**Remote-controlled six-wheeled planetary display rover**

**Who needs it, and why**
- A display workshop builds space scenes for shopping centres and museums. Static props lose the public's attention.
- It needs a large planetary rover that looks convincing close up, drives slowly, looks round and moves an instrument arm.
- Volume: 2 a year.

**Size and mass**
- At most 2.3 m long with the arm folded, and 1.9 m high.
- Passes a goods door 1.7 m wide with its wheels straight.
- At most 160 kg, ready to drive.

**Driving**
- Covers 5 m in a minute, and never exceeds 0.15 m/s.
- Climbs a 120 mm rock forward and an 80 mm one in reverse, with 250 mm free under the body.
- Turns on its own centre, and drives diagonally at 45°.
- Runs for 1.5 h at an average of 300 W, on a 24 V supply.
- A dead rover can be pushed on a level floor.

**Camera and arm**
- The camera turns through 160°.
- The arm reaches 0.65 m from its shoulder with 0.3 kg on its tool.
- A visitor may pull sideways on the outstretched tool with 100 N without bending the arm for good.

**Parked**
- The body also rests on the ground directly, even where the sand lies 20 mm below the wheels. All wheels stay down.

**Safety and surroundings**
- Indoors, on dry sand over a hard floor, within reach of visitors.
- Staff can stop all drives from two sides of the rover. A lost radio link stops them too.
- Battery, fuses and boards are reached without taking off the mast or the arm.

**The maker**
- A small metalworking and display shop.
- No injection moulds or press dies.
- Two people assemble each rover by hand.

## Design

**Keeping six wheels on the ground**

The rock sets the chassis. On a rigid frame, one wheel on a 120 mm rock lifts others off the floor. A rocker-bogie on each side would follow the ground, but it needs a differential to hold the body level, with its own links and pivots. I use three plain bogies instead: one on each side carries the front and middle wheels, and one across the back carries the rear pair. The body then stands on three pins and needs no differential.

With 730 mm between axles, a 120 mm rock tilts a side bogie by asin(120/730) = 9.5°. Across the 1,230 mm track it tilts the rear one by 5.6°. I allow 25° and 15°, with a stop lug in a slot at each pivot.

The wheels are 500 mm across. On a 300 mm wheel, a 120 mm rock touches 78° round from the bottom; on 500 mm it touches at 59°, so the wheel can still climb.

For mass I estimate 120 kg without drives and battery. Those add 23 kg by their catalogue masses, so about 143 kg, or 234 N on each wheel.

**Steering over the middle of the wheel**

A turn on the spot needs atan(730/615) = 50° at the corners. Steering four wheels would do for that, but not for driving diagonally, so all six steer, through ±55°. Each kingpin stands over its wheel's centre. The leg passes inboard, 185 mm from that centre, and its 32 mm tube clears the wheel by 19 mm.

With the whole 234 N on the drum's edge and a friction of 0.6, steering needs 234 × 0.6 × 0.145 = 20 N·m. The gear is rated 20 N·m and peaks at 28. For a rock caught at the edge I take 70 N·m. Even the push of all five other wheels, 600 N × 0.145 m = 87 N·m, stays below the 95 that a size 20 strain wave gear bears in a knock, so I add no slip clutch. The gear bears only 57 often, so its life under such knocks has to be worked out before release.

At 30 N·m a wheel pushes with 120 N. If one wheel meets a rock while the other five push, it takes 600 N. At the kingpin's lower bearing that is 600 × 0.372 = 223 N·m. The kingpin is 25 mm across there with a 14.3 mm bore, which makes 163 MPa, or 172 with the 87 N·m of twist; stainless 304 yields at about 205. The same 600 N on a rear wheel bends the rear pivot pin with 600 × 0.615 = 370 N·m. Across its cross hole the 30 mm pin has 2,480 mm³, which makes 150 MPa. The opposite wheel's own push can raise that to about 180 MPa. The rock's push also acts 518 mm below the pin, and with the wheels' load it bends the pin up and down with up to 380 N·m. The hole leaves 1,310 mm³ that way, which makes 290 MPa. Even summed, 470 MPa stays below the 650 at which tempered 42CrMo4 yields. Fatigue at this hole, and at the kingpin's bearing shoulder, which still lacks a fillet, has to be worked out.

Some driver will keep pushing against a rock that stops the rover, and a torn weld would drop the rover's rear beside visitors. At a rear wheel, 600 N × 0.58 m = 348 N·m then bends the rear cross tube beside its middle weld. On the 3,710 mm³ of a 40 × 4 mm tube that would be 94 MPa, and weight and twist would take it past the 96 I allow beside a weld. The tube is therefore 50 × 5 mm. On its 7,240 mm³ the push makes 48 MPa, or about 60 with 136 N·m from the wheel's load and 264 N·m of twist. The boss at its middle is 60 mm across and leaves 5 mm of wall to weld to; 54 mm would leave only 2.

A lead hanging outside the leg would be in reach of hands. I wind a flat ribbon twice round a spool on the kingpin, like a clock spring, and lead it down inside the leg. A fan on the kingpin meets a stop at ±60°, before the ribbon is pulled.

**A wheel that can be let go**

Bolting the hub to the gear's output would save parts, but the gear would carry every knock, and a dead rover could not roll. So the hub sits on its own hollow axle in two 6205 bearings, and only a 10 mm hexagon pin joins axle and gear. At 30 N·m the pin sees 30,000/(0.188 × 10³) = 160 MPa. One end of it is round: drawn out through the hub cap and turned end for end, it leaves the wheel free.

The drum is two identical spun halves of 2 mm 5052, so one mandrel makes all twelve. Laser-cut spokes and rings are welded in. Each wheel has 24 zigzag grousers of 5 mm wire, riveted at their ends and stitch welded along the drum.

**A body that opens**

A tub of folded 3 mm sheet is welded to a frame of 30 × 30 × 2 tube. Above it stands a white "blanket" in two equal ABS halves, vacuum formed over one simple male tool. Four flat laser-cut petals cover it. The blanket is open for 430 mm behind the side petals, so four screws free the left petal and expose battery, fuses and boards. Dummy cables tie the right one to the body. Each petal hangs on a 4 mm pin in the deck while its screws go in, so one person can fit it.

Bogie beams, steering heads and levers are milled from 6061, because two rovers a year justify no castings. The beams are flat, so they are cut from plate; heads and levers take three set-ups each. Housings, pins and collars are turned. Most dummy instruments and the cowls are printed in PA12, where shape matters more than strength. The joint cups are printed too, though they carry the arm. Legs and the rear bogie are set by cross pins before they are welded in a fixture.

Two posts through the belly hold bought screw actuators. Each reaches 25 mm below floor level, stalls at 250 N and then holds 1,000 N. Together they push with 500 N against 1,400 N of rover.

**The arm and the visitor**

Motors in the body with belts to the joints would make a lighter arm, but would leave belts, bearings and brakes to build. I buy joint modules that contain motor, gear, brake, encoder and output bearing. Stretched out, the arm reaches 330 + 347 + 50 = 727 mm. The shoulder needs 2.1 N·m for the payload and about 8 for an estimated 2 kg of arm, against 14 rated; the elbow needs about 4 in all, against 5.

The sideways pull turns no joint, so the structure takes it. Where the 20 × 2 tube leaves the shoulder's lever, 100 N × 0.655 m on 464 mm³ gives 141 MPa; 6061-T6 yields at 240. The pull tilts the shoulder's output bearing with 73 N·m and the elbow's with 40. I order cross roller bearings rated for 74 and 40.

**Power and stopping**

A 25.6 V, 20 Ah battery holds 512 Wh. Six like drive boards each serve one wheel and its steering, over one plugged lead to each steering head. The arm's modules have their own drivers. All drives hang behind two relays in series. Either stop button, or a lost radio link, opens both, and the spring brakes of wheels and arm then close.

**Order of building**

The body is welded and painted first, then gets its waist fittings, pivots and jacks, and its electrics from above. Legs are built on the bench, with the ribbon drawn in before the steering head closes over it. They go on the bogies, and the bogies on their pins. Wheels follow, then hood, deck, petals, mast and arm.

**Verdict on each target**

- Length 2.07 m of 2.3 with the arm folded, width 1.53 m of 1.7 with wheels straight, height 1.70 m of 1.9: met.
- Mass, about 143 kg of 160: to be weighed.
- Speed: 4 rpm × 1.57 m = 6.3 m a minute, with 5 asked: met. That is 0.105 m/s, but the drive boards must also keep unloaded motors below 0.15.
- Rocks: I estimate 150 mm forward and 100 mm in reverse. To be tested.
- Free height: 275 mm under the raised jacks, for 250. Met.
- Turning on the spot and 45° diagonals: 50° and 45° of the 55° available. Met.
- Running time: 512/300 = 1.7 h, for 1.5. Met on rated capacity, until age leaves under 450 Wh.
- Pushing a dead rover: met, but six pins must be turned, and lowered jacks wound up and wheels wound straight by hand, and the free wheels have no brake and need chocks.
- Camera: 180°, for 160°. Met.
- Arm reach, 727 mm for 650: met. Payload: met on rated torque, with the arm still to be weighed.
- Sideways pull: to be tested. The metal holds, but the bearings have no margin, and the elbow's printed cup sees about 16 MPa. Before release I must find modules with a higher tilt rating.
- Parking: 25 mm of reach below the floor, for 20, met. Wheels staying down is to be confirmed on scales.
- Stopping from two sides: met, from left and rear. The right side and the front have no button.
- Lost radio link: the main controller opens both relays. To be tested.
- Access to battery, fuses and boards: met from the left, with four screws and the stop button's plug. On the right, the dummy cables have to come off first.
- No injection moulds or press dies: met. The blanket and the drum need only a male former and a mandrel.
- Visitors' reach: open. Wheels turn 19 mm from the legs; trapping points there, at bogies and arm need guards, or a barrier if the buyer agrees.
- Dry sand: the ball bearings are sealed; the pivot bushes need a wear test.
- Assembly by two people: not shown until the heaviest lift is weighed.

One spot is weak: the grouser on a bare hard floor. As the wheel rolls, one bend can carry all 234 N between stitches 49 mm apart. As a clamped beam that is 234 × 49/8 = 1,430 N·mm on 12.3 mm³, or about 117 MPa, above the 96 I allow beside a weld. Sand spreads the load, but long runs on hard floors may bend grousers. They can be ground off and renewed, but the fault stays open: 6 mm wire, not yet in the model, would bring it to 68 MPa.

design.py (build123d, millimetres) builds the pieces and their assembly, and ends with product, the parts list, where each made piece names the folder of its shop programs. Its other words: bodies: what moves as one, the first standing still; joins: how the copies of a body hold; joints: a tree, each at 0 in the pose drawn; stops: copies that meet at the end of a range; rolls: how it runs on the floor; cables: drawn only; order: each copy with the way it comes from, and how far; show: about six seconds of the product at work; along: threaded on before the wire is fixed; yearly: how many are made in a year; spec: the ratings, loads, sizes and flows of such a product; drives: what moves each axis; tools: tool points with their payload. Part 1 of 5:

FILE: design.py
"""Six-wheeled Mars display rover: three bogies, six steered drum wheels, a petalled body, two masts, an arm and two jacks."""

from functools import cache
from math import acos, asin, atan2, cos, degrees, hypot, radians, sin, tan

from build123d import *


# ---- Chassis
WHEEL_D, WHEEL_W = 500, 290
AXLE_Z, AXLE_PITCH, HALF_TRACK = WHEEL_D / 2, 730, 615
STEER = (-15, 0, 20, 15, 0, 20)  # right side rear to front, then left side
STEER_RANGE, STEER_STOP, BOGIE_RANGE, REAR_RANGE = 55, 60, 25, 15

# ---- Wheel: z runs outboard from its middle plane
DRUM_R, DRUM_T, CROWN_R, RIM_BORE, RIM_BEND = 244.5, 2, 960, 416, 7
MID_RING_T, MID_RING_BORE = 4, 432
RIM_Z = WHEEL_W / 2 - DRUM_T
SPOKE_RING_D, SPOKE_RING_T, PAD_D, PAD_R = 448, 3, 50, 218
ROD_D, ROD_WALL, ROD_R, ROD_START, ROOT_GAP = 6, 1, 202, 30, 0.3  # tie rods between the spokes, from a lug in one rim through the middle ring's to the other's
GROUSERS, WIRE_D, ZIGS, ZIG, ZIG_LIFT, WIRE_BEND, WIRE_END = 24, 5, 6, 15, 0.8, 11, 209
TAB_L, TAB_W, TAB_T, TAB_RUN = 10, 9.8, 2, 6  # the grouser's curled eyes are pressed flat
RIVET_D, RIVET_HOLE, RIVET_R, GROUSER_START = 3, 3.1, WIRE_END + TAB_L / 2, degrees(ZIG / DRUM_R)  # the rivets set the grousers' pitch
SPOKES, SPOKE_T, SPOKE_W, SPOKE_ROOT, SPOKE_BOW, STRUT_W, STRUT_FOOT = 6, 10, 11, 61, 214, 7, 222
# The spoke flares to a root 22 deep: a rock's 70 N m at the drum's edge, with drive and weight, gives 60 MPa beside the hub's weld, which bears 96
ROOT_DEPTH, THROAT_R, THROAT_AT, HEEL_R, HEEL_ARC, TOE_R, TOE_T = 22, 20, 70, 38, 97, 52, 2
HUB_R, HUB_BACK, HUB_FRONT, HUB_SEAT, HUB_END = 68, -16, -4, 26, 52
FINS, FIN_T, FIN_R, CAP_WALL, CAP_TIP, CAP_SCREW_R, CAP_SCREW_Z = 12, 4, 82, 3, 78, 54, 4

# ---- Wheel drive
SHAFT_D, SPACER_D, SPACER_L = 25, 32, 10
WHEEL_BEARING, SEAT_FIT = (25, 52, 15), 0.016  # 6205-2RS, in a seat this much under
HUB_NUT_D, HUB_NUT_T, FINE_PITCH = 38, 7, 1.5  # KM5, M25 x 1.5
INNER_BEARING_Z, OUTER_BEARING_Z, SEAL_Z, NOSE_Z = -24, 1, 19, 24
GEAR_Z, COVER_Z, COVER_T, COVER_D, COVER_STEP = -32, -123, 5, 116, 30.5
HOUSING_D, HOUSING_BORE, HOUSING_RIM_D, HOUSING_RIM_Z = 100, 93, 120, -110
# Diameter and length of a flat size 20 strain wave gear with its output bearing, a 7:1 planetary stage, a disc motor, its brake and its encoder
WHEEL_GEAR, WHEEL_STAGE, WHEEL_MOTOR, WHEEL_BRAKE, WHEEL_ENCODER = (90, 40), (60, 14), (80, 22), (56, 14), (24, 8)
MOTOR_Z = GEAR_Z - WHEEL_GEAR[1] - WHEEL_STAGE[1]
BRAKE_Z = MOTOR_Z - WHEEL_MOTOR[1]
ENCODER_Z = BRAKE_Z - WHEEL_BRAKE[1]
WHEEL_SOCKET_Z = ENCODER_Z - WHEEL_ENCODER[1] - 8  # in the mouth of the axle tube
GEAR_PCD, COVER_PCD, GEAR_PILOT = 78, 103, 44
SQUARE, SQUARE_L = 14, 14  # ISO 5211 square drive
# The axle floats: only a hexagon pin in its bore couples it to the gear. Turned end for end, the pin's round end lies in the gear and the wheel runs free.
HEX, HEX_PLAY, OUTPUT_HEX_L, AXLE_HEX_L, NEUTRAL_D, NEUTRAL_L, PULLER_M, PULLER_TAP = 10, 0.1, 15, 18, 9.5, 18, 5, 10
AXLE_TAIL, AXLE_END, AXLE_RELIEF = GEAR_Z + 1.5, HUB_END + 10, (22.7, HUB_END - 3, HUB_END - 0.5)
PLUG_M, PLUG_L, PLUG_HEAD, AXLE_TAP = 14, 12, (19, 3), 15  # DIN 908, M14 x 1.5, reached through the hub cap's nose
DRIVE_PIN_Z = GEAR_Z + 1.5 - OUTPUT_HEX_L
DRIVE_PIN_L = AXLE_END - PLUG_L - 0.5 - DRIVE_PIN_Z
KEY_W, KEY_H, KEY_L, KEY_SEAT, KEY_Z = 8, 7, 20, 4, 37.5  # DIN 6885 A
WHEEL_GROOVE = (55, 16, 18.15)  # DIN 472 for a 52 bore: diameter, from, to
KEYWAY_TO, COVER_TAP = SHAFT_D / 2 + KEY_H - KEY_SEAT + 0.3, 8.5

# ---- Leg: y runs outboard from the kingpin
LEG_D, LEG_WALL, LEG_OFFSET, LEG_Z = 32, 2, 185, 560
ELBOW_D, ELBOW_R, SOCKET_L, ELBOW_BEAD = 38, 30, 16, (42, 3)
CLOCK_PIN_D, ELBOW_PIN_L, REAR_PIN_L = 4, 5, 10  # grooved pins clock each leg and the rear bogie, which are then welded clamped in a fixture
TOP_TUBE_L, DROP_TUBE_L = LEG_OFFSET - 2 * ELBOW_R, LEG_Z - AXLE_Z - 2 * ELBOW_R
AXLE_TUBE_L = LEG_OFFSET - ELBOW_R + COVER_Z

# ---- Steering: z runs up from the underside of the head
HEAD_Z, HEAD_T, HEAD_D, HEAD_REACH = 650, 28, 90, 105
STEER_BEARING = (25, 47, 12)  # 6005-2RS
LOWER_BEARING_Z, UPPER_BEARING_Z, CHAMBER_D, CHAMBER_H, SHOULDER_D = -34, 13, 60, 11, 41
CHANNEL_Z, CHANNEL_D, KINGPIN_BORE, WINDOW_D, WINDOW_Z = 8, 10, 14.3, 10.1, 6.5  # cable way
WELL_W, WELL_Y, WELL_FLOOR, WELL_CORNER = 32, (-73, -27), 2, 6.5  # under the lid it holds the plugs of both motors
# The wheel's lead is a ribbon on edge, wound twice round a spool on the kingpin as a clock spring. It allows over 90 degrees each way
RIBBON_T, RIBBON_W, RIBBON_TURNS, RIBBON_BEND, RIBBON_SLOT = 1, 8, 2, 6, 1.2
SPOOL_D, SPOOL_Z, SPOOL_SLEEVE_D, SPOOL_PIN, PRINT_PLAY = 40, (-3, CHAMBER_H - 0.3), 31, (4, 10), 0.2
CLAMP_Y, CLAMP_H = -43, 12
WINDOW_WALL, WINDOW_L, WINDOW_SINK = 0.9, 5, 1  # a nylon sleeve lines the window, sunk so that the spool slides over it
LID_W, LID_T, LID_HOLES, LID_TAP = 62, 2, [(-26, -60), (26, -60)], 8
COWL_W, COWL_H, COWL_WALL, COWL_RIB_D, COWL_RIBS = 40, 26, 2.5, 3, (30, 70, 110, 150)
KINGPIN_FOOT = LEG_Z + ELBOW_R - HEAD_Z
KINGPIN_GROOVE = (23.9, 25, 26.3)  # DIN 471 for a 25 shaft
FAN_R, FAN_Z, FAN_ROOT, STOP_SKIRT_BORE, STOP_SKIRT_Z = 28, (-44, -37), 4.5, 48, (-42, -36)  # a fan on the kingpin meets the collar's half skirt before a lead is pulled
STEER_PCD, STEER_FLANGE_T, STEER_COVER, CAN_D, CAN_TOP = 79, 16, (68, 5), 46, 105  # the flange is thick enough for a flat size 20 strain wave gear
CAN_CAP, CAN_BEAD, FLANGE_HEAD = (52, 18), (49, 4), (7, 3)
WIND_HEX, WIND_DEPTH, JACK_WIND_AT = 4, 6, (16, 0)  # a hex key winds steering and jacks by hand
EYE_D, EYE_PILOT, EYE_PCD, BOSS_L, PILOT_L, EYE_TAP = 60, 24, 44, 30, 4, 17
DOWEL_D, DOWEL_IN, DOWEL_PLAY = 8, 12, 0.1  # clocks the head on its bogie and takes the drive's torque
STEER_SOCKET, LEG_PLUG, LEG_PLUG_Y = (18, 12, 10), (12, 18, 9), -56  # keyed, in the well
HEAD_PLUG_D, HEAD_PLUG_H = 15, 40  # M12, IEC 61076-2-101
GLAND_M, GLAND_Y, GLAND_Z, GLAND_TAP, PILOT_PLAY = 16, BOSS_L / 2 - HEAD_REACH, 36, 12, 0.1
EYE_Z = HEAD_Z + CHANNEL_Z

# ---- Bogies: z runs inboard from the outer face, y up
PIVOT_X, PIVOT_Z, BEAM_Y = AXLE_PITCH / 2, 768, HALF_TRACK - HEAD_REACH
BEAM_H, BEAM_T, APEX_D, BEAM_FILLET = 40, 30, 70, 10
BEAM_DROP = PIVOT_Z - EYE_Z
BEAM_SLOPE = degrees(atan2(BEAM_DROP, PIVOT_X))
GROOVE_W, GROOVE_DEPTH, GROOVE_FROM, GROOVE_TO = 14, 14, 50, 335
# One greased bronze bush, twice as long as the beam is thick: 184 N m of tilt from two wheels at peak torque presses its edges with 10 MPa
PIN_D, BUSH_D, BUSH_HEAD_D, BUSH_FROM, BUSH_TO, BUSH_PRESS, BUSH_PLAY = 30, 36, 40, -10, 50, 0.04, 0.08
STOP_R, LUG_W, LUG_ARC, LUG_L, STOP_SLOT, STOP_DEPTH = 26, 9, 30, 11, 9.6, 11  # the stop bears 220 N m, a wheel driven against a kerb
END_PLAY, PIN_END, PIN_INSIDE, PIN_TAP = 0.2, -13, 85, 16
PIVOT_CAP_D, PIVOT_CAP_FACE, DOME_RIM_T, DOME_PCD, DOME_TAP = 60, -21, 3, 51, 8
COLLAR_Z, COLLAR_RIM_T, COLLAR_D, COLLAR_GRIP, CROSS_PIN_D = BEAM_T + 1, 8, 50, 17, 10
COLLAR_SEAT = BUSH_TO + END_PLAY - COLLAR_Z
COLLAR_T = COLLAR_SEAT + COLLAR_GRIP
FLANGE_T, FLANGE_H, FLANGE_BOSS, FLANGE_BOLTS, FLANGE_PIN_H = 8, 21, 48, 38, 13.5
REAR_FACE_X, REAR_TUBE_Z, REAR_TUBE_D, REAR_TUBE_WALL, REAR_BOSS_D = -660, 690, 50, 5, 60
REAR_TUBE_X, REAR_TUBE_L, REAR_ENTRY_Y = REAR_FACE_X + REAR_BOSS_D / 2, 2 * BEAM_Y + 20, 150
KNUCKLE = (REAR_TUBE_X + AXLE_PITCH, REAR_TUBE_Z - EYE_Z)

# ---- Body
BODY_X, BODY_L, BODY_W, BELLY_Z, WAIST_Z, CORNER = -35, 1070, 590, 660, 810, 35
SKIN_T, BEND_R, WAIST_LEDGE = 3, 3, 45
FRAME, FRAME_WALL, RAIL_L, PLATE_T, PLATE_W = 30, 2, 1010, 8, 110
TUBE_CORNER = 0.5  # inside a square tube
SLEEVE_D, SLEEVE_WALL, CROSS_SLEEVE_L, REAR_SLEEVE_L = 40, 5, BODY_W - 2 * SKIN_T, 92
RAIL_Y = BODY_W / 2 - SKIN_T - PLATE_T - FRAME / 2
CROSS_L, CROSS_X = 2 * RAIL_Y - FRAME, (-525, -460, -340, 150, 270, 455)
DECK_Z, DECK_T, DECK_L, DECK_W = 1180, 5, 680, 312
POST_D, POST_X, POST_Y, POST_TAP = 16, 280, 95, 16
POST_L = DECK_Z - DECK_T - BELLY_Z - SKIN_T
SIDE_SLOPE, END_SLOPE, PETAL_T = 20, 27, 2
SIDE_PETAL, END_PETAL = (815, 490), (470, 200)  # width at the foot and at the top
SIDE_LATCH, END_LATCH, LATCH_T, LATCH_ARM, LATCH_RISE, LATCH_STEM = 297, 172, 3, 39, 46, 44
HINGE_W, HINGE_T, HINGE_DROP, HINGE_LAP, HINGE_SCREWS, HINGE_ROWS = 80, 2, 62, 34, 31, (48, 20)
HANG_PIN, HANG_HOLE = (4, 8), 4.3  # each petal hangs on a spring pin in the deck until its screws are in
HOOD_INSET, HOOD_H, HOOD_WALL, HOOD_FLANGE = 23, 325, 2, 5
HOOD_GAP = 430  # open behind the side petals: four screws free a petal, and with it battery, fuses and boards
HOOD_FOLDS = (45, 32, 60, 30, 62, 34, 64, 32, 58, 36, 54)  # corner radii from the foot up
PANEL_W, PANEL_H, PANEL_T, PANEL_AT, BAR_W, BAR_H, BAR_SCREWS = 300, 200, 3, 185, 18, 12, 138
SPREADER, TRACK_T, SENSOR_T, LONG_TAG, WIDE_TAG, DECK_PLATE = (84, 116, 2, 8), 1, 2, (20, 46, 1), (48, 30, 2), (110, 70, 3, 6)
TRIM_Y, TRIM_Z, TRIM_PITCH, TRIM_COUNT = 245, 675, 24, 6  # a row of screw heads down each edge of the front wall
WALL_STRAP, WALL_STRAP_AT, WALL_STRAP_HEADS = (16, 42, 5), (-128, 784), (-10, 10)
TURRET_W, TURRET_OUT, TURRET_H, TURRET_D, TURRET_DRUM_H = 124, 64, 152, 116, 62
SIDE_TURRET_X, FRONT_TURRET_Y = -465, -85
CANISTER_X, CANISTER_Z, CANISTER_OUT, CANISTER_D, SHELF_T = -44, 620, 56, 104, 2
BOTTLE_X, BOTTLE_PITCH, BOTTLE_Z, BOTTLE_OUT = -280, 37, 690, 29
GRIP_W, GRIP_L, GRIP_BASE, GRIP_SLOT = 34, 16, 2, (26, 6)  # cord grips of the yellow harness
GROMMET_AT, GROMMET_Z, GROMMET_HOLE = 72, 712, 18  # every cable hole in sheet or tube

# ---- Jacks
JACK_X, JACK_STROKE, JACK_TUBE_D, JACK_WALL, JACK_END, JACK_TOP = (-400, 210), 300, 50, 1.5, 530, 1020  # the tube stands up into the body
JACK_PRESS = 25  # of the stroke lies below the floor, for soft sand and hollows; a jack stalls at 250 N, so the wheels stay down
JACK_RANGE = [-JACK_PRESS, JACK_STROKE - JACK_PRESS]
JACK_FLANGE, JACK_BOLT_AT, JACK_NUT_D, JACK_CAP_T, JACK_PCD = (140, 76, 6), (60, 28), 9, 3, 32  # bolted through the belly into two cross members
JACK_CASE_D, JACK_GLAND_D, JACK_ROD_D, JACK_NOSE_D, JACK_NOSE_L = 45, 12, 36, 26, 40
SHANK_D, SHANK_TOP, SHANK_SCREW_Z, SHANK_TURNS = 40, 245, 232, range(45, 360, 90)

# ---- Masts
MAST_AT, MAST_W, MAST_WALL, MAST_PLATE, MAST_PLATE_T = (90, 12), 25, 2, 60, 6
MAST_LEAN, MAST_LOWER_L, MAST_UPPER_L, NECK_H, NECK_PLUG, NECK_GAP = 28, 262, 173, 35, 24, 2
NECK_R, NECK_TAP, SKIRT_D, SKIRT_L, SKIRT_PLAY = 12, 10, 30, 22, 0.6
CAMERA, CAMERA_TURN, CAMERA_WALL, CAMERA_FLOOR, LENS_X, LENS_Z = (175, 66, 65), 38, 2.5, 3, -22, 38
PAN_SEAT, PAN_SCREW_SINK, MODULE_BACK, MODULE_STAND = 6, 2, 16, 4  # inside the head
VANE_AT, VANE_TURN, VANE_POST_D, VANE_POST_L = (-178, -40), -50, 14, 205
KNEE_WALL, KNEE_Z = 3, (4, 22)
MAST_BOARD, MAST_BOARD_AT, MAST_PLUG = (70, 112), (92, 60), (0, -46)

# ---- Arm
SHOULDER, UPPER_ARM, FOREARM, WRIST_CRANK = (590, 55, 725), 330, 340, 68
ARM_ANGLES = (12, -84, -20)  # upper arm, forearm and tool above the level
ARM_TUBE_D, ARM_WALL, SOCKET_FROM, SOCKET_TO, SOCKET_D = 20, 2, 44, 72, 32
# Diameter, length, screw circle and output of the joint module in each cup: size 14 at the shoulder, size 11 at elbow and wrist
SHOULDER_SERVO, SERVO = (70, 72, 56, 44), (52, 64, 40, 32)
SERVO_FACE, CUP_WALL, CUP_FLOOR, OUTPUT_Z = 16, 5, 6, 19  # the cups are as deep as modules with brakes need
# 100 N sideways on the outstretched tool bend the shoulder's lever with 71 N m, 106 MPa in its neck, and the upper arm's tube with 141 MPa of 240
LEVER_T, WRIST_T, LEVER_GRIP, LEVER_SINK_D = 14, 8, 8, 7.5
LEVER_W, LEVER_D, LEVER_FILLET, BLOCK_FROM, BLOCK_Z, GLUE_GAP = 24, 42, 10, 41, -13, 0.1
ARM_PIN_D, ARM_PIN_L, ARM_PIN_AT, OUTPUT_PILOT, LIMITER_D, SERVO_TAP = 4, 26, 58, 10, 7, 10
OUTPUT_PCD, TOOL_D, CUP_LEAD, TOOL_LEAD = 24, 72, -40, 240
LEAD_D, TIE_W, TIE_T, TIES = 4, 7, 1.2, range(110, 240, 30)
CLIP_D, CLIP_W, CLIP_T, CLIP_X, CLIP_SCREW_X, CLIP_TAP = 8, 9, 1.2, 54, 66, 10  # a P-clip on the shoulder's lever ends the leads' hanging loop
ARM_RAIL_X, ARM_RAIL_W, ARM_RAIL_H, ARM_STUD, ARM_STUDS = (74, 220), 14, 5, (7, 4), range(84, 220, 25)
ARM_FOOT_PCD, STEM_D, STEM_SOCKET_D, STEM_Z, STEM_PIN, ARM_PLATE_W = 46, 30, 46, -20, (6, 45), 76  # for a visitor's pull of 100 N on the tool

# ---- Electrics
TRAY_X, TRAY_L, TRAY_W, TRAY_T, TRAY_LIP = -95, 520, 470, 3, 22
RIVET_NUT_D, RIVET_NUT_HEAD = 7, 1
TRAY_Z = BELLY_Z + SKIN_T + FRAME + RIVET_NUT_HEAD
BATTERY, BATTERY_X, STRAP_W, STRAP_T, STRAP_FOOT, STRAP_TAB = (175, 166, 125), -195, 40, 2, 24, 30
STRAP_PLAY, PAD_T, PAD_SQUEEZE, POST_H, TERMINAL_T = 1.5, 5, 1.5, 10, 3
STRAP_H = BATTERY[2] + PAD_T - PAD_SQUEEZE
BOARD_T, STANDOFF_H, BOARD_INSET = 1.6, 10, 5
MAIN_BOARD, MAIN_BOARD_X, DRIVE_BOARD, DRIVE_BOARD_X, DRIVE_BOARD_Y = (200, 170), 45, (130, 90), (-235, -90, 55), 172
MAIN_PLUGS = {"battery": (-90, 36), "rear stop": (-91, -20), "left stop": (-91, -38), "camera": (91, -54), "vane": (91, -40),
              "shoulder": (91, 54), "elbow": (91, 37), "wrist": (91, 20)}
MAIN_OUTPUTS, MAIN_FUSE_AT = [(x, y) for y in (-74, 74) for x in (-50, -5, 55)], (-69, 44)
MAIN_PROPS = [(-80, -29), (-77, 19), (79, -42), (79, 49)]  # standoffs where plugs and fuses are pushed in
DRIVE_PLUGS = {"bus": (-30, 36), "leg": (-22, -36), "extra": (36, -36)}
SWITCH_AT, CHARGE_AT, SWITCH_HOLE = (-115, 770), (115, 770), 22.3
LEFT_STOP_AT, REAR_STOP_AT, HOOD_STOP_HOLE = (185, 250), (62, 215), 30  # the stop buttons stand on the left and the rear petal, clear of all that moves
VOLTS = 25.6
AMPS = {"wheel": 1.2, "brake": 0.25, "steering": 0.75, "jack": 0.5, "pan": 0.16, "shoulder": 2, "elbow": 1, "wrist": 1}  # the most that each can draw

# ---- Threads and screws
PITCH = {3: 0.5, 4: 0.7, 5: 0.8, 6: 1, 8: 1.25, 10: 1.5, 14: 1.5, 16: 1.5}
CLEAR = {3: 3.4, 4: 4.5, 5: 5.5, 6: 6.6, 8: 9, 10: 11}
LOOSE = {4: 5.5, 5: 7, 8: 11}  # holes that take up the welded body's tolerance
CLINCH_HOLE = {4: 5.4, 5: 6.4}
STANDOFF_HOLE, PILOT, SMALL_PILOT = 4.2, 3.3, 2.3

UP, DOWN = (Align.CENTER, Align.CENTER, Align.MIN), (Align.CENTER, Align.CENTER, Align.MAX)
CUT, FLIP = Mode.SUBTRACT, Rot(180, 0, 0)


def polar(r, angle):
    return r * cos(radians(angle)), r * sin(radians(angle))


def circle_of(pcd, count, start=0):
    return [polar(pcd / 2, start + k * 360 / count) for k in range(count)]


def corners(x, y):
    return [(-x, -y), (x, -y), (x, y), (-x, y)]


def at_height(points, z, turn=Rot(0, 0, 0)):
    return [Pos(x, y, z) * turn for x, y in points]


def frame(origin, x, z):
    return Plane(origin, x_dir=x, z_dir=z).location


def each(frames, *places):
    return [outer * inner for outer in frames for inner in places]


# ---- Hole patterns
EYE_DOWEL, *EYE_HOLES = circle_of(EYE_PCD, 5, -90)
STEER_HOLES, GEAR_HOLES, COVER_HOLES = circle_of(STEER_PCD, 4, 45), circle_of(GEAR_PCD, 4), circle_of(COVER_PCD, 4, 45)
CAP_HOLES, DOME_HOLES = circle_of(2 * CAP_SCREW_R, 3, 30), circle_of(DOME_PCD, 3, 90)
FLANGE_HOLES = [(-FLANGE_BOLTS, 0), (FLANGE_BOLTS, 0)]
RIVET_HOLES = circle_of(2 * RIVET_R, GROUSERS)
JACK_HOLES, JACK_TAIL_HOLES = corners(*JACK_BOLT_AT), circle_of(JACK_PCD, 2, 90)
POST_HOLES, MAST_HOLES = corners(POST_X, POST_Y), corners(23, 23)
HOOD_HOLES = corners(BODY_L / 2 - HOOD_INSET - 4, BODY_W / 2 - HOOD_INSET - 4)
DECK_WAYS = [(MAST_AT[0] - BODY_X - 46, MAST_AT[1]), (VANE_AT[0] - BODY_X + 50, VANE_AT[1] + 40)]
BAR_HOLES = [(x, 0) for x in (-BAR_SCREWS, 0, BAR_SCREWS)]
BAR_AT = [(0, side * (PANEL_H - BAR_W) / 2) for side in (-1, 1)]
PANEL_HOLES = [(x, y) for _, y in BAR_AT for x, _ in BAR_HOLES]
TURRET_HOLES = [(x, y) for x in (-48, 48) for y in (48, 122)]
CANISTER_HOLES, RACK_HOLES, WALL_RAIL_HOLES = [(0, 88), (0, 160)], [(-BOTTLE_PITCH, 25), (BOTTLE_PITCH, 25), (95, 88)], [(0, -30), (0, 45)]
CAMERA_HOLES, PAN_HOLES, MAST_RAIL_HOLES = corners(80, 25.5), circle_of(17, 2), (-58, 58)
OUTPUT_HOLES, ARM_FOOT_HOLES = circle_of(OUTPUT_PCD, 6), circle_of(ARM_FOOT_PCD, 4, 45)
MODULE_HOLES = [(-10, -10), (-10, 10)]
MAST_BOARD_HOLES = [(BOARD_INSET - MAST_BOARD[0] / 2, y) for y in (-45, 45)]
TRAY_HOLES = corners((TRAY_L - FRAME) / 2, 130)
STRAP_HOLES = [(0, side * (BATTERY[1] / 2 + STRAP_T + 15)) for side in (-1, 1)]


def board_holes(size):
    return corners(size[0] / 2 - BOARD_INSET, size[1] / 2 - BOARD_INSET)


MAIN_HOLES = board_holes(MAIN_BOARD) + [(27, side * (MAIN_BOARD[1] / 2 - BOARD_INSET)) for side in (-1, 1)] + MAIN_PROPS

# ---- Turned outlines: (radius, z) or (radius, z, chamfer), with z rising
WHEEL_SEAT, STEER_SEAT = WHEEL_BEARING[1] - SEAT_FIT, STEER_BEARING[1] - SEAT_FIT
HUB_OUTSIDE = [(HUB_R, HUB_BACK, 0.5), (HUB_R, HUB_FRONT, 0.5), (41, HUB_FRONT, 1), (41, 34, 4), (21, 34, 1), (21, HUB_END, 1)]
HUB_INSIDE = [(35.5, HUB_BACK, 0.5), (35.5, HUB_SEAT, 1), (SHAFT_D / 2, HUB_SEAT, 0.5), (SHAFT_D / 2, HUB_END, 0.5)]
AXLE_OUTSIDE = [(SPACER_D / 2, AXLE_TAIL, 0.5), (SPACER_D / 2, INNER_BEARING_Z, 0.3), (SHAFT_D / 2, INNER_BEARING_Z), (SHAFT_D / 2, 18), (SHAFT_D / 2 - 0.02, 19), (SHAFT_D / 2 - 0.02, AXLE_END, 1.2)]
AXLE_BORE = PLUG_M - PITCH[PLUG_M]
AXLE_INSIDE = [(HEX / 2, AXLE_TAIL), (HEX / 2, AXLE_TAIL + AXLE_HEX_L), (AXLE_BORE / 2, AXLE_TAIL + AXLE_HEX_L + 0.75), (AXLE_BORE / 2, AXLE_END)]
DRIVE_PIN_OUTSIDE = [(0.6 * HEX, 0, 1.3), (0.6 * HEX, DRIVE_PIN_L - NEUTRAL_L, 0.8), (NEUTRAL_D / 2, DRIVE_PIN_L - NEUTRAL_L), (NEUTRAL_D / 2, DRIVE_PIN_L, 0.5)]
SPACER_OUTSIDE = [(SPACER_D / 2, 0, 0.5), (SPACER_D / 2, SPACER_L, 0.5)]
SPACER_INSIDE = [(SHAFT_D / 2 + 0.05, 0, 0.3), (SHAFT_D / 2 + 0.05, SPACER_L, 0.3)]
HOUSING_OUTSIDE = [(HOUSING_RIM_D / 2, COVER_Z - 3, 0.3), (HOUSING_RIM_D / 2, HOUSING_RIM_Z, 1), (HOUSING_D / 2, HOUSING_RIM_Z), (HOUSING_D / 2, INNER_BEARING_Z, 2),
                   (33, INNER_BEARING_Z), (33, NOSE_Z, 1)]
HOUSING_INSIDE = [(COVER_D / 2 + 0.2, COVER_Z - 3, 0.3), (COVER_D / 2 + 0.2, COVER_Z), (HOUSING_BORE / 2, COVER_Z, 0.5), (HOUSING_BORE / 2, GEAR_Z), (GEAR_PILOT / 2, GEAR_Z, 0.5),
                  (GEAR_PILOT / 2, INNER_BEARING_Z), (WHEEL_SEAT / 2, INNER_BEARING_Z), (WHEEL_SEAT / 2, NOSE_Z, 0.5)]
AXLE_TUBE_OUTSIDE = [(LEG_D / 2, 0), (LEG_D / 2, AXLE_TUBE_L - COVER_T), (COVER_STEP / 2, AXLE_TUBE_L - COVER_T), (COVER_STEP / 2, AXLE_TUBE_L, 0.3)]
KINGPIN_OUTSIDE = [(LEG_D / 2, KINGPIN_FOOT, 1), (LEG_D / 2, FAN_Z[0]), (FAN_R, FAN_Z[0]), (FAN_R, FAN_Z[1]),
                   (15.5, FAN_Z[1]), (15.5, LOWER_BEARING_Z, 0.3), (SHAFT_D / 2, LOWER_BEARING_Z), (SHAFT_D / 2, HEAD_T, 0.5)]
STEER_COLLAR_OUTSIDE = [(FAN_R, STOP_SKIRT_Z[0], 0.3), (FAN_R, -20), (33, -12), (HEAD_D / 2, -12, 1.5), (HEAD_D / 2, 0, 1), (CHAMBER_D / 2 - 0.03, 0), (CHAMBER_D / 2 - 0.03, 2, 0.5)]
STEER_COLLAR_INSIDE = [(STOP_SKIRT_BORE / 2, STOP_SKIRT_Z[0], 0.3), (STOP_SKIRT_BORE / 2, STOP_SKIRT_Z[1]), (STEER_SEAT / 2, STOP_SKIRT_Z[1] + 1), (STEER_SEAT / 2, LOWER_BEARING_Z + STEER_BEARING[2]),
                       (SHOULDER_D / 2, LOWER_BEARING_Z + STEER_BEARING[2]), (SHOULDER_D / 2, 2, 0.5)]
BUSH_OUTSIDE = [(BUSH_HEAD_D / 2, BUSH_FROM, 0.5), (BUSH_HEAD_D / 2, 0), ((BUSH_D + BUSH_PRESS) / 2, 0), ((BUSH_D + BUSH_PRESS) / 2, BEAM_T), (BUSH_D / 2 - 0.1, BEAM_T + 1), (BUSH_D / 2 - 0.1, BUSH_TO, 0.5)]
BUSH_INSIDE = [((PIN_D + BUSH_PRESS) / 2, BUSH_FROM, 0.5), ((PIN_D + BUSH_PRESS) / 2, BUSH_TO, 0.5)]  # closes to size as it is pressed in
STOP_COLLAR_OUTSIDE = [(APEX_D / 2, -LUG_L), (APEX_D / 2, COLLAR_RIM_T, 1), (COLLAR_D / 2, COLLAR_RIM_T), (COLLAR_D / 2, COLLAR_T, 1)]
STOP_COLLAR_INSIDE = [(BUSH_D / 2 + 0.5, -LUG_L), (BUSH_D / 2 + 0.5, COLLAR_SEAT), (PIN_D / 2, COLLAR_SEAT, 0.5), (PIN_D / 2, COLLAR_T, 0.5)]
PIVOT_CAP_OUTSIDE = [(PIVOT_CAP_D / 2, PIVOT_CAP_FACE, 0.5), (PIVOT_CAP_D / 2, -1, 0.5)]
PIVOT_CAP_INSIDE = [(9, PIVOT_CAP_FACE), (CLEAR[8] / 2, PIVOT_CAP_FACE + 4.5), (CLEAR[8] / 2, PIN_END), (PIN_D / 2, PIN_END), (PIN_D / 2, BUSH_FROM - END_PLAY, 0.3),
                    (BUSH_HEAD_D / 2 + 0.5, BUSH_FROM - END_PLAY), (BUSH_HEAD_D / 2 + 0.5, -1, 0.5)]
DOME_OUTSIDE = [(PIVOT_CAP_D / 2, 0, 0.3), (PIVOT_CAP_D / 2, DOME_RIM_T, 0.5), (22, DOME_RIM_T), (18, DOME_RIM_T + 4)]
BOTTLE_OUTSIDE = [(7, -62, 1), (7, -50), (11, -50, 2), (11, 0), (12.5, 0), (12.5, 56, 3), (5, 56), (5, 66, 1)]
JACK_BUSH_OUTSIDE = [(JACK_TUBE_D / 2, -4, 1), (JACK_TUBE_D / 2, 0), (JACK_TUBE_D / 2 - JACK_WALL - 0.12, 0), (JACK_TUBE_D / 2 - JACK_WALL - 0.12, 18, 1)]
JACK_BUSH_INSIDE = [(JACK_ROD_D / 2 + 0.15, -4, 0.5), (JACK_ROD_D / 2 + 0.15, 18, 0.5)]
NECK_OUTSIDE = [(MAST_W / 2 - MAST_WALL - 0.2, -NECK_PLUG, 1), (MAST_W / 2 - MAST_WALL - 0.2, 0), (17, 0, 0.5), (17, 8, 3), (NECK_R, 8), (NECK_R, NECK_H, 1)]
ARM_FOOT_T, ARM_FOOT_L = 10, SHOULDER[0] - BODY_X - BODY_L / 2 - SOCKET_FROM
ARM_FOOT_OUTSIDE = [(30, 0, 0.5), (30, ARM_FOOT_T, 1), (STEM_D / 2, ARM_FOOT_T, 2), (STEM_D / 2, ARM_FOOT_L, 1)]
SIDE_REACH, REAR_REACH = BEAM_Y - BODY_W / 2, BODY_X - BODY_L / 2 - REAR_FACE_X  # from the bogie's outer face to the wall


def pin_outside(reach):
    """A pivot pin: journal, body, and a slack tail in the sleeve."""
    journal, body = (PIN_D - BUSH_PLAY) / 2, PIN_D / 2 - 0.02
    return [(journal, PIN_END, 1), (journal, BUSH_TO), (body, BUSH_TO + 1), (body, reach), (body - 0.13, reach + 2), (body - 0.13, reach + PIN_INSIDE, 1.5)]


# ---- Frames of the links
CORNERS = [Pos(x, side * HALF_TRACK, 0) * Rot(0, 0, 90 - 90 * side) for side in (-1, 1) for x in (-AXLE_PITCH, 0, AXLE_PITCH)]
LEGS = [corner * Rot(0, 0, angle) for corner, angle in zip(CORNERS, STEER)]
HEADS, KINGPINS = each(CORNERS, Pos(0, 0, HEAD_Z)), each(LEGS, Pos(0, 0, HEAD_Z))
WHEELS = each(LEGS, Pos(0, 0, AXLE_Z) * Rot(-90, 0, 0))
BOSS_FACE = frame((0, -HEAD_REACH, CHANNEL_Z), (1, 0, 0), (0, -1, 0))
PIVOTS = [frame((PIVOT_X, -BEAM_Y, PIVOT_Z), (-1, 0, 0), (0, 1, 0)), frame((PIVOT_X, BEAM_Y, PIVOT_Z), (1, 0, 0), (0, -1, 0)), frame((REAR_FACE_X, 0, PIVOT_Z), (0, 1, 0), (1, 0, 0))]
FLANGES = [pivot * Pos(0, 0, reach) * Rot(0, 180, 0) for pivot, reach in zip(PIVOTS, (SIDE_REACH, SIDE_REACH, REAR_REACH))]
BODY = Pos(BODY_X, 0, BELLY_Z)
# The walls, seen from outside: x to the right, y the height above the floor
RIGHT, LEFT = frame((0, -BODY_W / 2, 0), (1, 0, 0), (0, -1, 0)), frame((0, BODY_W / 2, 0), (-1, 0, 0), (0, 1, 0))
FRONT, REAR = frame((BODY_X + BODY_L / 2, 0, 0), (0, 1, 0), (1, 0, 0)), frame((BODY_X - BODY_L / 2, 0, 0), (0, -1, 0), (-1, 0, 0))
SIDE_EDGES, END_EDGES = [RIGHT * Pos(BODY_X, WAIST_Z), LEFT * Pos(-BODY_X, WAIST_Z)], each([FRONT, REAR], Pos(0, WAIST_Z))
SIDE_PETALS, END_PETALS = each(SIDE_EDGES, Rot(-SIDE_SLOPE, 0, 0)), each(END_EDGES, Rot(-END_SLOPE, 0, 0))
PANELS = each(SIDE_PETALS, Pos(0, PANEL_AT))
TURRETS = [RIGHT * Pos(SIDE_TURRET_X, BELLY_Z), LEFT * Pos(-SIDE_TURRET_X, BELLY_Z), FRONT * Pos(FRONT_TURRET_Y, BELLY_Z)]
STAND = Rot(-90, 0, 0)  # turns z from out of a wall to upright
TURRET_TOP = Pos(0, TURRET_H, TURRET_OUT) * STAND
CANISTER, RACK, WALL_RAIL = RIGHT * Pos(CANISTER_X, CANISTER_Z), RIGHT * Pos(BOTTLE_X, BOTTLE_Z), RIGHT * Pos(40, 742)
BOTTLE_AT = [Pos((k - 1.5) * BOTTLE_PITCH, 0, BOTTLE_OUT) * STAND for k in range(4)]
SENSOR = RIGHT * Pos(143, 733)
JACKS = [Pos(x, 0, 0) for x in JACK_X]
DECK, TRAY = Pos(BODY_X, 0, DECK_Z), Pos(TRAY_X, 0, TRAY_Z)
MAST = Pos(*MAST_AT, DECK_Z + MAST_PLATE_T)
MAST_LOWER = MAST * Rot(-MAST_LEAN, 0, 0)
MAST_UPPER = MAST_LOWER * Pos(0, 0, MAST_LOWER_L) * Rot(MAST_LEAN, 0, 0)
NECK = MAST_UPPER * Pos(0, 0, MAST_UPPER_L)
CAMERA_HEAD = NECK * Pos(0, 0, NECK_H + NECK_GAP) * Rot(0, 0, CAMERA_TURN)
LENS = frame((LENS_X, -CAMERA[1] / 2, LENS_Z), (1, 0, 0), (0, -1, 0))
MODULE = LENS * Pos(0, 0, -MODULE_BACK)
MAST_SIDE = frame((MAST_W / 2, 0, 0), (0, 1, 0), (1, 0, 0))
LOWER_RAIL_Z, UPPER_RAIL_Z = 160, 80
VANE = Pos(*VANE_AT, DECK_Z + VANE_POST_L) * Rot(0, 0, VANE_TURN) * Rot(90, 0, 0)
SHOULDER_CUP = Pos(*SHOULDER) * Rot(-90, 0, 0)
UPPER_LINK = SHOULDER_CUP * Rot(0, 0, -ARM_ANGLES[0])
ELBOW_CUP = UPPER_LINK * Pos(UPPER_ARM, 0)
FORE_LINK = ELBOW_CUP * Rot(0, 0, ARM_ANGLES[0] - ARM_ANGLES[1])
WRIST = FORE_LINK * Pos(FOREARM, -WRIST_CRANK)
TOOL = WRIST * Rot(0, 0, ARM_ANGLES[1] - ARM_ANGLES[2])
TOOL_SERVO = Rot(0, 0, TOOL_LEAD - CUP_LEAD)
ARM_FOOT = FRONT * Pos(SHOULDER[1] + STEM_Z, SHOULDER[2])
ARM_WAY = ARM_FOOT * Pos(62, 40)
BOARD_Z = TRAY_Z + STANDOFF_H
MAIN = Pos(MAIN_BOARD_X, 0, BOARD_Z)
DRIVES = [Pos(x, side * DRIVE_BOARD_Y, BOARD_Z) * Rot(0, 0, 90 + 90 * side) for side in (-1, 1) for x in DRIVE_BOARD_X]
STANDOFFS = each([MAIN], *at_height(MAIN_HOLES, -STANDOFF_H)) + each(DRIVES, *at_height(board_holes(DRIVE_BOARD), -STANDOFF_H))
BATTERY_AT = Pos(BATTERY_X, 0, TRAY_Z + TRAY_T)


def petal_length(slope):
    return (DECK_Z - WAIST_Z) / cos(radians(slope))


def hang_hole(slope):
    """In the lap of a petal's hinge, from the petal's foot."""
    return Pos(0, petal_length(slope)) * Rot(slope - 90, 0, 0) * Pos(0, HINGE_LAP - 12)


def hinge_holes(slope):
    """The screws of a petal's hinge, from the petal's foot: four in the petal and two in the deck."""
    sides = (-HINGE_SCREWS, HINGE_SCREWS)
    return [Pos(x, petal_length(slope) - row) for row in HINGE_ROWS for x in sides], [hang_hole(slope) * Pos(x, 0) for x in sides]


def latch_holes(slope):
    """The screws of a Y latch, from the waist's edge: one in the wall and two in the petal."""
    return [Pos(0, -LATCH_STEM)], [Rot(-slope, 0, 0) * Pos(x, LATCH_RISE) for x in (-LATCH_ARM, LATCH_ARM)]


SIDE_LATCHES, END_LATCHES = each(SIDE_EDGES, Pos(-SIDE_LATCH, 0), Pos(SIDE_LATCH, 0)), each(END_EDGES, Pos(-END_LATCH, 0), Pos(END_LATCH, 0))
HANG_PINS = each(SIDE_PETALS, hang_hole(SIDE_SLOPE)) + each(END_PETALS, hang_hole(END_SLOPE))
LATCH_ON_WALL, LATCH_ON_PETAL = (each(SIDE_LATCHES, *latch_holes(SIDE_SLOPE)[k]) + each(END_LATCHES, *latch_holes(END_SLOPE)[k]) for k in (0, 1))
HINGE_ON_PETAL, HINGE_ON_DECK = (each(SIDE_PETALS, *hinge_holes(SIDE_SLOPE)[k]) + each(END_PETALS, *hinge_holes(END_SLOPE)[k]) for k in (0, 1))
FITTING_SCREWS = each(TURRETS, *at_height(TURRET_HOLES, 0)) + each([RACK], *at_height(RACK_HOLES, 0)) + each([WALL_RAIL], *at_height(WALL_RAIL_HOLES, 0))
TRIM_SCREWS = [FRONT * Pos(side * TRIM_Y, TRIM_Z + k * TRIM_PITCH) for side in (-1, 1) for k in range(TRIM_COUNT)]
CANISTER_SCREWS = each([CANISTER], *at_height(CANISTER_HOLES, 0))
GROMMETS = each(FLANGES, Pos(-GROMMET_AT, GROMMET_Z - PIVOT_Z), Pos(GROMMET_AT, GROMMET_Z - PIVOT_Z)) + [ARM_WAY]
PANEL_SWITCHES = [REAR * Pos(*SWITCH_AT), REAR * Pos(*CHARGE_AT)]
STOP_BUTTONS = [SIDE_PETALS[1] * Pos(*LEFT_STOP_AT), END_PETALS[1] * Pos(*REAR_STOP_AT)]
WALL_HOLES = [(LATCH_ON_WALL + TRIM_SCREWS, CLINCH_HOLE[5]), (FITTING_SCREWS + CANISTER_SCREWS, CLEAR[4]), (GROMMETS, GROMMET_HOLE), (FLANGES, PIN_D + 3), (PANEL_SWITCHES, SWITCH_HOLE),
              (each(FLANGES, *at_height(FLANGE_HOLES, 0)), LOOSE[8]), (each([ARM_FOOT], *at_height(ARM_FOOT_HOLES, 0)), CLEAR[5])]


# ---- Sketches and features that many pieces share
def chamfered(points):
    """A turned outline with its chamfers drawn out; the first and last corner lie on an end face."""
    out = []
    for k, (r, z, *size) in enumerate(points):
        if not size:
            out.append((r, z))
            continue
        for near in (k - 1, k + 1):
            if 0 <= near < len(points):
                dr, dz = points[near][0] - r, points[near][1] - z
                out.append((r + size[0] * dr / hypot(dr, dz), z + size[0] * dz / hypot(dr, dz)))
            else:
                out.append((r - size[0], z))
    return out


def bored(points):
    """The same for a bore, whose mouths open outward."""
    return [(-r, z) for r, z in chamfered([(-r, *rest) for r, *rest in points])]


def outline(points, plane=Plane.XZ):
    with BuildSketch(plane) as shape:
        with BuildLine():
            Polyline(*points, close=True)
        make_face()
    return shape.sketch


def half_section(outside, inside=None):
    outer = chamfered(outside)
    return outline(outer + (bored(inside) if inside else [(0, outer[0][1]), (0, outer[-1][1])])[::-1])


def round_bar(d, z0, z1, mode=Mode.ADD):
    with Locations((0, 0, z0)):
        Cylinder(d / 2, z1 - z0, align=UP, mode=mode)


def block(x0, x1, y0, y1, z0, z1, mode=Mode.ADD):
    with Locations((x0, y0, z0)):
        Box(x1 - x0, y1 - y0, z1 - z0, align=Align.MIN, mode=mode)


def drill(places, d, depth):
    """Holes that go down the -z of each place."""
    with Locations(*places):
        Cylinder(d / 2, depth, align=DOWN, mode=CUT)


def tap(places, m, depth):
    """Blind threads, drilled three pitches deeper."""
    drill(places, m, depth)
    drill(places, m - PITCH[m], depth + 3 * PITCH[m])


def ream(places, d, depth):
    """Blind, and drilled deeper."""
    drill(places, d, depth)
    drill(places, d - 0.2, depth + 3)


def across(d, z):
    """The mouth of a hole through a round piece, along x."""
    return frame((d / 2, 0, z), (0, 1, 0), (1, 0, 0))


def upright(d, z):
    """The same along y."""
    return Rot(0, 0, 90) * across(d, z)


def hexagon(flats, z0, z1, mode=Mode.ADD, at=(0, 0)):
    with BuildSketch(Plane.XY.offset(z0), mode=Mode.PRIVATE) as shape:
        with Locations(at):
            RegularPolygon(flats / 2, 6, major_radius=False)
    extrude(shape.sketch, z1 - z0, mode=mode)


def groove(d, z0, z1):
    """Round a shaft, down to the diameter d."""
    revolve(outline([(d / 2, z0), (d, z0), (d, z1), (d / 2, z1)]), Axis.Z, mode=CUT)


def lead_in(places, d, size=0.5):
    with Locations(*places):
        Cone(d / 2 - 1, d / 2 + size, size + 1, align=DOWN, mode=CUT)


def folded_strip(points, t, plane, r=BEND_R):
    """The edge of a sheet whose one face follows the points; the metal lies to their right."""
    steps = [(Vector(*b) - Vector(*a)).normalized() for a, b in zip(points, points[1:])]
    normals = [Vector(s.Y, -s.X) for s in steps]
    pairs = zip([normals[0], *normals], [*normals, normals[-1]])
    back = [Vector(*p) + (a + b) * (t / (1 + a.dot(b))) for p, (a, b) in zip(points, pairs)]
    with BuildSketch(plane) as strip:
        with BuildLine():
            Polyline(*points, *back[::-1], close=True)
        make_face()
        for k, (a, b) in enumerate(zip(steps, steps[1:]), 1):
            inner, outer = (points[k], back[k]) if a.cross(b).Z > 0 else (back[k], points[k])
            fillet(strip.vertices().sort_by_distance(inner)[0], r)
            fillet(strip.vertices().sort_by_distance(outer)[0], r + t)
    return strip.sketch


def make_tube(d, wall, length):
    with BuildPart() as tube:
        with BuildSketch():
            Circle(d / 2)
            Circle(d / 2 - wall, mode=CUT)
        extrude(amount=length)
    return tube.part


def make_box_tube(w, wall, length, start=0, end=0):
    """Square tube along z; start and end are its mitres about x."""
    with BuildPart() as tube:
        with BuildSketch(Plane.XY.offset(-w)):
            RectangleRounded(w, w, wall + TUBE_CORNER)
            RectangleRounded(w - 2 * wall, w - 2 * wall, TUBE_CORNER, mode=CUT)
        extrude(amount=length + 2 * w)
        split(bisect_by=Plane(Rot(start, 0, 0)), keep=Keep.TOP)
        split(bisect_by=Plane(Pos(0, 0, length) * Rot(end, 0, 0)), keep=Keep.BOTTOM)
    return tube.part


def make_turned(outside, inside=None):
    with BuildPart() as piece:
        revolve(half_section(outside, inside), Axis.Z)
    return piece.part


def make_plate(length, width, t, corner=2):
    with BuildPart() as plate:
        with BuildSketch():
            RectangleRounded(length, width, corner)
        extrude(amount=t)
    return plate.part


# ---- Wheel
def make_drum_half():
    """Spun over a crowned mandrel; z = 0 is the inside of the rim."""
    with BuildPart() as drum:
        for inset, mode in ((0, Mode.ADD), (DRUM_T, CUT)):
            with BuildSketch(Plane.XZ) as section:
                with Locations((DRUM_R - CROWN_R, RIM_Z)):
                    Circle(CROWN_R - inset)
                with Locations((0, inset - DRUM_T)):
                    Rectangle(WHEEL_D, WHEEL_W / 2 - MID_RING_T / 2 - inset, align=Align.MIN, mode=Mode.INTERSECT)
                fillet(section.vertices().group_by(Axis.Y)[0].sort_by(Axis.X)[-1], RIM_BEND + DRUM_T - inset)
            revolve(axis=Axis.Z, mode=mode)
        Hole(RIM_BORE / 2)
        drill(at_height(RIVET_HOLES, 0), RIVET_HOLE, DRUM_T)
    return drum.part


ROD_HOLES = circle_of(2 * ROD_R, SPOKES, ROD_START)


def lugged_ring(d, bore):
    """With a round lug inside for each tie rod."""
    with BuildSketch() as shape:
        Circle(d / 2)
        Circle(bore / 2, mode=CUT)
        with PolarLocations(PAD_R, SPOKES, ROD_START):
            Circle(PAD_D / 2)
        Circle(d / 2, mode=Mode.INTERSECT)
    return shape.sketch


def make_middle_ring():
    with BuildPart() as ring:
        extrude(lugged_ring(2 * DRUM_R, MID_RING_BORE), MID_RING_T)
        drill(at_height(ROD_HOLES, MID_RING_T), ROD_D + 0.4, MID_RING_T)
    return ring.part


RING_RIVETS = each([Rot(0, 0, GROUSER_START)], *at_height(RIVET_HOLES, SPOKE_RING_T))


def make_spoke_ring():
    with BuildPart() as ring:
        extrude(lugged_ring(SPOKE_RING_D, RIM_BORE), SPOKE_RING_T)
        drill(RING_RIVETS, RIVET_HOLE, SPOKE_RING_T)
    return ring.part


def make_rim_lug():
    """Butt welded into the bore of the inner rim."""
    with BuildPart() as lug:
        with BuildSketch():
            with Locations((PAD_R, 0)):
                Circle(PAD_D / 2)
            Circle(RIM_BORE / 2 - ROOT_GAP, mode=Mode.INTERSECT)
        extrude(amount=DRUM_T)
    return lug.part


ROD_L = 2 * RIM_Z - SPOKE_RING_T


def make_tie_rod():
    with BuildPart() as rod:
        add(make_tube(ROD_D, ROD_WALL, ROD_L))
    return rod.part

def grouser_path(end=WIRE_END):
    """A zigzag over the crown, hooked over both rims."""
    def over_drum(side, z):
        r = DRUM_R - z * z / (2 * CROWN_R) + WIRE_D / 2 + ZIG_LIFT
        return (*polar(r, degrees(side * ZIG / r)), z)

    edge = (WHEEL_W + WIRE_D) / 2
    zigs = [over_drum((-1) ** k, edge * ((2 * k + 1) / ZIGS - 1)) for k in range(ZIGS)]
    with BuildLine() as path:
        FilletPolyline((end, 0, -edge), over_drum(0, -edge), *zigs, over_drum(0, edge), (end, 0, edge), radius=WIRE_BEND)
    return path.wire()


def make_grouser():
    path = grouser_path(WIRE_END + TAB_L + TAB_RUN)
    with BuildPart() as grouser:
        with BuildSketch(Plane(path @ 0, z_dir=path % 0)):
            Circle(WIRE_D / 2)
        sweep(path=path)
        for end in (path @ 0, path @ 1):
            neck = Plane(end, x_dir=(0, 0, end.Z), z_dir=(-1, 0, 0))
            with BuildSketch(neck) as round_end:
                with BuildLine():
                    for k in range(4):
                        CenterArc((0, 0), WIRE_D / 2, 45 + 90 * k, 90)
                make_face()
            with BuildSketch(neck.offset(TAB_RUN)) as flat_end:
                with Locations(((TAB_T - WIRE_D) / 2, 0)):
                    Rectangle(TAB_T, TAB_W)
            loft([round_end.sketch, flat_end.sketch], ruled=True)
            extrude(flat_end.sketch, TAB_L)
        drill([Pos(RIVET_R, 0, WHEEL_W)], RIVET_HOLE, 2 * WHEEL_W)
    return grouser.part


def make_spoke():
    """A bow from the hub to the outer rim, and a strut back to the middle ring; x is the radius. Its toe hooks behind the hub's flange."""
    tip, foot, low = RIM_Z - SPOKE_RING_T, MID_RING_T / 2, HUB_FRONT - ROOT_DEPTH
    throat = (THROAT_AT + THROAT_R, HUB_FRONT + THROAT_R)
    with BuildPart() as spoke:
        with BuildSketch(Plane.XY.offset(-SPOKE_T / 2)) as shape:
            with BuildLine():
                Polyline((THROAT_AT, HUB_FRONT), (SPOKE_ROOT, HUB_FRONT), (SPOKE_ROOT, HUB_BACK), (TOE_R, HUB_BACK), (TOE_R, HUB_BACK - TOE_T), (SPOKE_ROOT + 3, low), (THROAT_AT, low))
                heel = JernArc((THROAT_AT, low), (1, 0), HEEL_R, HEEL_ARC)
                TangentArc(heel @ 1, (SPOKE_BOW, tip - SPOKE_W), tangent=heel % 1)
                Polyline((SPOKE_BOW, tip - SPOKE_W), (STRUT_FOOT, foot), (STRUT_FOOT + STRUT_W, foot), (SPOKE_BOW + STRUT_W, tip), (SPOKE_BOW, tip))
                RadiusArc((SPOKE_BOW, tip), throat, throat[1] - tip)
                RadiusArc(throat, (THROAT_AT, HUB_FRONT), THROAT_R)
            make_face()
            fillet(shape.vertices().sort_by_distance((SPOKE_BOW, tip - SPOKE_W))[0], 6)
        extrude(amount=SPOKE_T)
    return spoke.part


def spoke_slots():
    with BuildSketch(Plane.XY.offset(HUB_BACK)) as slots:
        with PolarLocations(SPOKE_ROOT + 10, SPOKES):
            SlotCenterToCenter(20, SPOKE_T + 0.2)
    return slots.sketch


def make_hub():
    with BuildPart() as hub:
        revolve(half_section(HUB_OUTSIDE, HUB_INSIDE), Axis.Z)
        extrude(spoke_slots(), HUB_FRONT - HUB_BACK, mode=CUT)
        drill(at_height(CAP_HOLES, HUB_FRONT), 4, HUB_FRONT - HUB_BACK)
        block(0, KEYWAY_TO, -KEY_W / 2, KEY_W / 2, HUB_SEAT, HUB_END, CUT)  # keyway
    return hub.part


def make_hub_cap():
    inner = HUB_R - CAP_WALL
    with BuildPart() as cap:
        revolve(outline([(0, HUB_FRONT), (HUB_R, HUB_FRONT), (HUB_R, 10), (18, CAP_TIP - 8), (18, CAP_TIP), (0, CAP_TIP)]), Axis.Z)
        fin = outline([(14, CAP_TIP - 2), (26, CAP_TIP - 2), (62, 44), (FIN_R, 10), (FIN_R, HUB_BACK), (HUB_R + 0.4, HUB_BACK), (HUB_R + 0.4, HUB_FRONT), (14, HUB_FRONT)])
        for k in range(FINS):
            extrude(fin.rotate(Axis.Z, (k + 0.5) * 360 / FINS), FIN_T / 2, both=True)
        revolve(outline([(0, HUB_FRONT), (inner, HUB_FRONT), (inner, 9), (17, CAP_TIP - 12), (11, CAP_TIP - 12), (11, CAP_TIP), (0, CAP_TIP)]), Axis.Z, mode=CUT)
        with Locations(*CAP_HOLES):
            round_bar(12, HUB_FRONT, 21)
            Cylinder(CLEAR[4] / 2, 20, mode=CUT)
            round_bar(8.4, CAP_SCREW_Z, 50, CUT)
    return cap.part


# ---- Wheel drive
KEY_FACE = frame((SHAFT_D / 2 - KEY_SEAT, 0, KEY_Z), (0, 0, 1), (1, 0, 0))


def keyseat():
    with BuildSketch(KEY_FACE) as seat:
        SlotOverall(KEY_L, KEY_W)
    return seat.sketch


def make_axle():
    """Hollow for the drive pin, and threaded M25 x 1.5 beyond its relief."""
    with BuildPart() as axle:
        revolve(half_section(AXLE_OUTSIDE, AXLE_INSIDE), Axis.Z)
        groove(*AXLE_RELIEF)
        drill([Pos(0, 0, AXLE_END)], PLUG_M, AXLE_TAP)
        hexagon(HEX + HEX_PLAY, AXLE_TAIL, AXLE_TAIL + AXLE_HEX_L + 1, CUT)
        extrude(keyseat(), KEY_H, mode=CUT)
    return axle.part


def make_drive_pin():
    """30 N m twist it with 160 MPa. A screw in either end draws it out."""
    with BuildPart() as pin:
        revolve(half_section(DRIVE_PIN_OUTSIDE), Axis.Z)
        hexagon(HEX, 0, DRIVE_PIN_L, Mode.INTERSECT)
        tap([FLIP, Pos(0, 0, DRIVE_PIN_L)], PULLER_M, PULLER_TAP)
    return pin.part


def make_drive_housing():
    with BuildPart() as housing:
        revolve(half_section(HOUSING_OUTSIDE, HOUSING_INSIDE), Axis.Z)
        round_bar(*WHEEL_GROOVE, CUT)
        drill(at_height(GEAR_HOLES, INNER_BEARING_Z), CLEAR[5], INNER_BEARING_Z - GEAR_Z)
        tap(at_height(COVER_HOLES, COVER_Z, FLIP), 4, COVER_TAP)
    return housing.part


def make_drive_cover():
    with BuildPart() as cover:
        with BuildSketch():
            Circle(COVER_D / 2)
            Circle(COVER_STEP / 2 + 0.15, mode=CUT)
            with Locations(*COVER_HOLES):
                Circle(CLEAR[4] / 2, mode=CUT)
        extrude(amount=COVER_T)
    return cover.part


# ---- Steering
def clock_holes(d, z):
    """The two mouths of a hole through a round piece, along x."""
    return [Rot(0, 0, turn) * across(d, z) for turn in (0, 180)]


KINGPIN_WINDOW = frame((0, -SHAFT_D / 2, WINDOW_Z), (1, 0, 0), (0, -1, 0))  # it faces the well, from which the wheel's lead comes in
SPOOL_HOLE = upright(SHAFT_D, WINDOW_Z)
KINGPIN_PINS = clock_holes(LEG_D, KINGPIN_FOOT + SOCKET_L / 2)


def fan_outline():
    half = 90 - STEER_STOP
    with BuildSketch(Plane.XY.offset(FAN_Z[0])) as shape:
        Polygon((0, 0), polar(2 * FAN_R, -90 - half), polar(2 * FAN_R, half - 90), align=None)
        Circle(ELBOW_D / 2)
        fillet([v for v in shape.vertices() if v.Y < -1 and hypot(v.X, v.Y) < FAN_R], FAN_ROOT)
        Circle(FAN_R, mode=Mode.INTERSECT)
    return shape.sketch


def make_kingpin():
    with BuildPart() as kingpin:
        revolve(half_section(KINGPIN_OUTSIDE), Axis.Z)
        round_bar(4 * FAN_R, *FAN_Z, CUT)
        extrude(fan_outline(), FAN_Z[1] - FAN_Z[0], dir=(0, 0, 1))
        groove(*KINGPIN_GROOVE)
        Hole(KINGPIN_BORE / 2)
        with Locations((0, 0, HEAD_T)):
            Box(SQUARE, SQUARE, SQUARE_L + 1, align=DOWN, mode=CUT)
        drill([KINGPIN_WINDOW], WINDOW_D, SHAFT_D / 2)
        drill([SPOOL_HOLE], SPOOL_PIN[0], SHAFT_D / 2)
        drill(KINGPIN_PINS, CLOCK_PIN_D, LEG_D / 2)
    return kingpin.part


# The ribbon leaves the window and the well along y, and bends from there on to the spool and on to the chamber's wall
COIL_IN, COIL_OUT = (SPOOL_D + RIBBON_T) / 2, (CHAMBER_D - RIBBON_T) / 2
SPOOL_TURN, CLAMP_TURN = degrees(asin(RIBBON_BEND / (COIL_IN - RIBBON_BEND))), degrees(asin(RIBBON_BEND / (COIL_OUT + RIBBON_BEND)))
SPOOL_BEND, CLAMP_BEND = polar(COIL_IN - RIBBON_BEND, SPOOL_TURN - 90), polar(COIL_OUT + RIBBON_BEND, -90 - CLAMP_TURN)


def ribbon_slot(centre, start, arc, to_y):
    with BuildSketch() as slot:
        with BuildLine():
            bend = CenterArc(centre, RIBBON_BEND, start, arc, mode=Mode.PRIVATE)
        SlotArc(bend, RIBBON_SLOT)
        SlotCenterPoint((0, (centre[1] + to_y) / 2), (0, to_y), RIBBON_SLOT)
    return slot.sketch


def make_lead_spool():
    """Stands between the bearings' inner rings; its slot grips the ribbon and leads it to the window."""
    foot, top = LOWER_BEARING_Z + STEER_BEARING[2] + PRINT_PLAY, UPPER_BEARING_Z - PRINT_PLAY
    with BuildPart() as spool:
        round_bar(SPOOL_SLEEVE_D, foot, top)
        round_bar(SPOOL_D, *SPOOL_Z)
        Hole((SHAFT_D + PRINT_PLAY) / 2)
        lead_in([Pos(0, 0, foot) * FLIP], SHAFT_D + PRINT_PLAY)
        extrude(Pos(0, 0, WELL_FLOOR) * ribbon_slot(SPOOL_BEND, 180, 90 + SPOOL_TURN, -KINGPIN_BORE / 2), top, dir=(0, 0, 1), mode=CUT)
        drill([upright(SPOOL_D, WINDOW_Z)], SPOOL_PIN[0] + PRINT_PLAY, SPOOL_D / 2)
    return spool.part
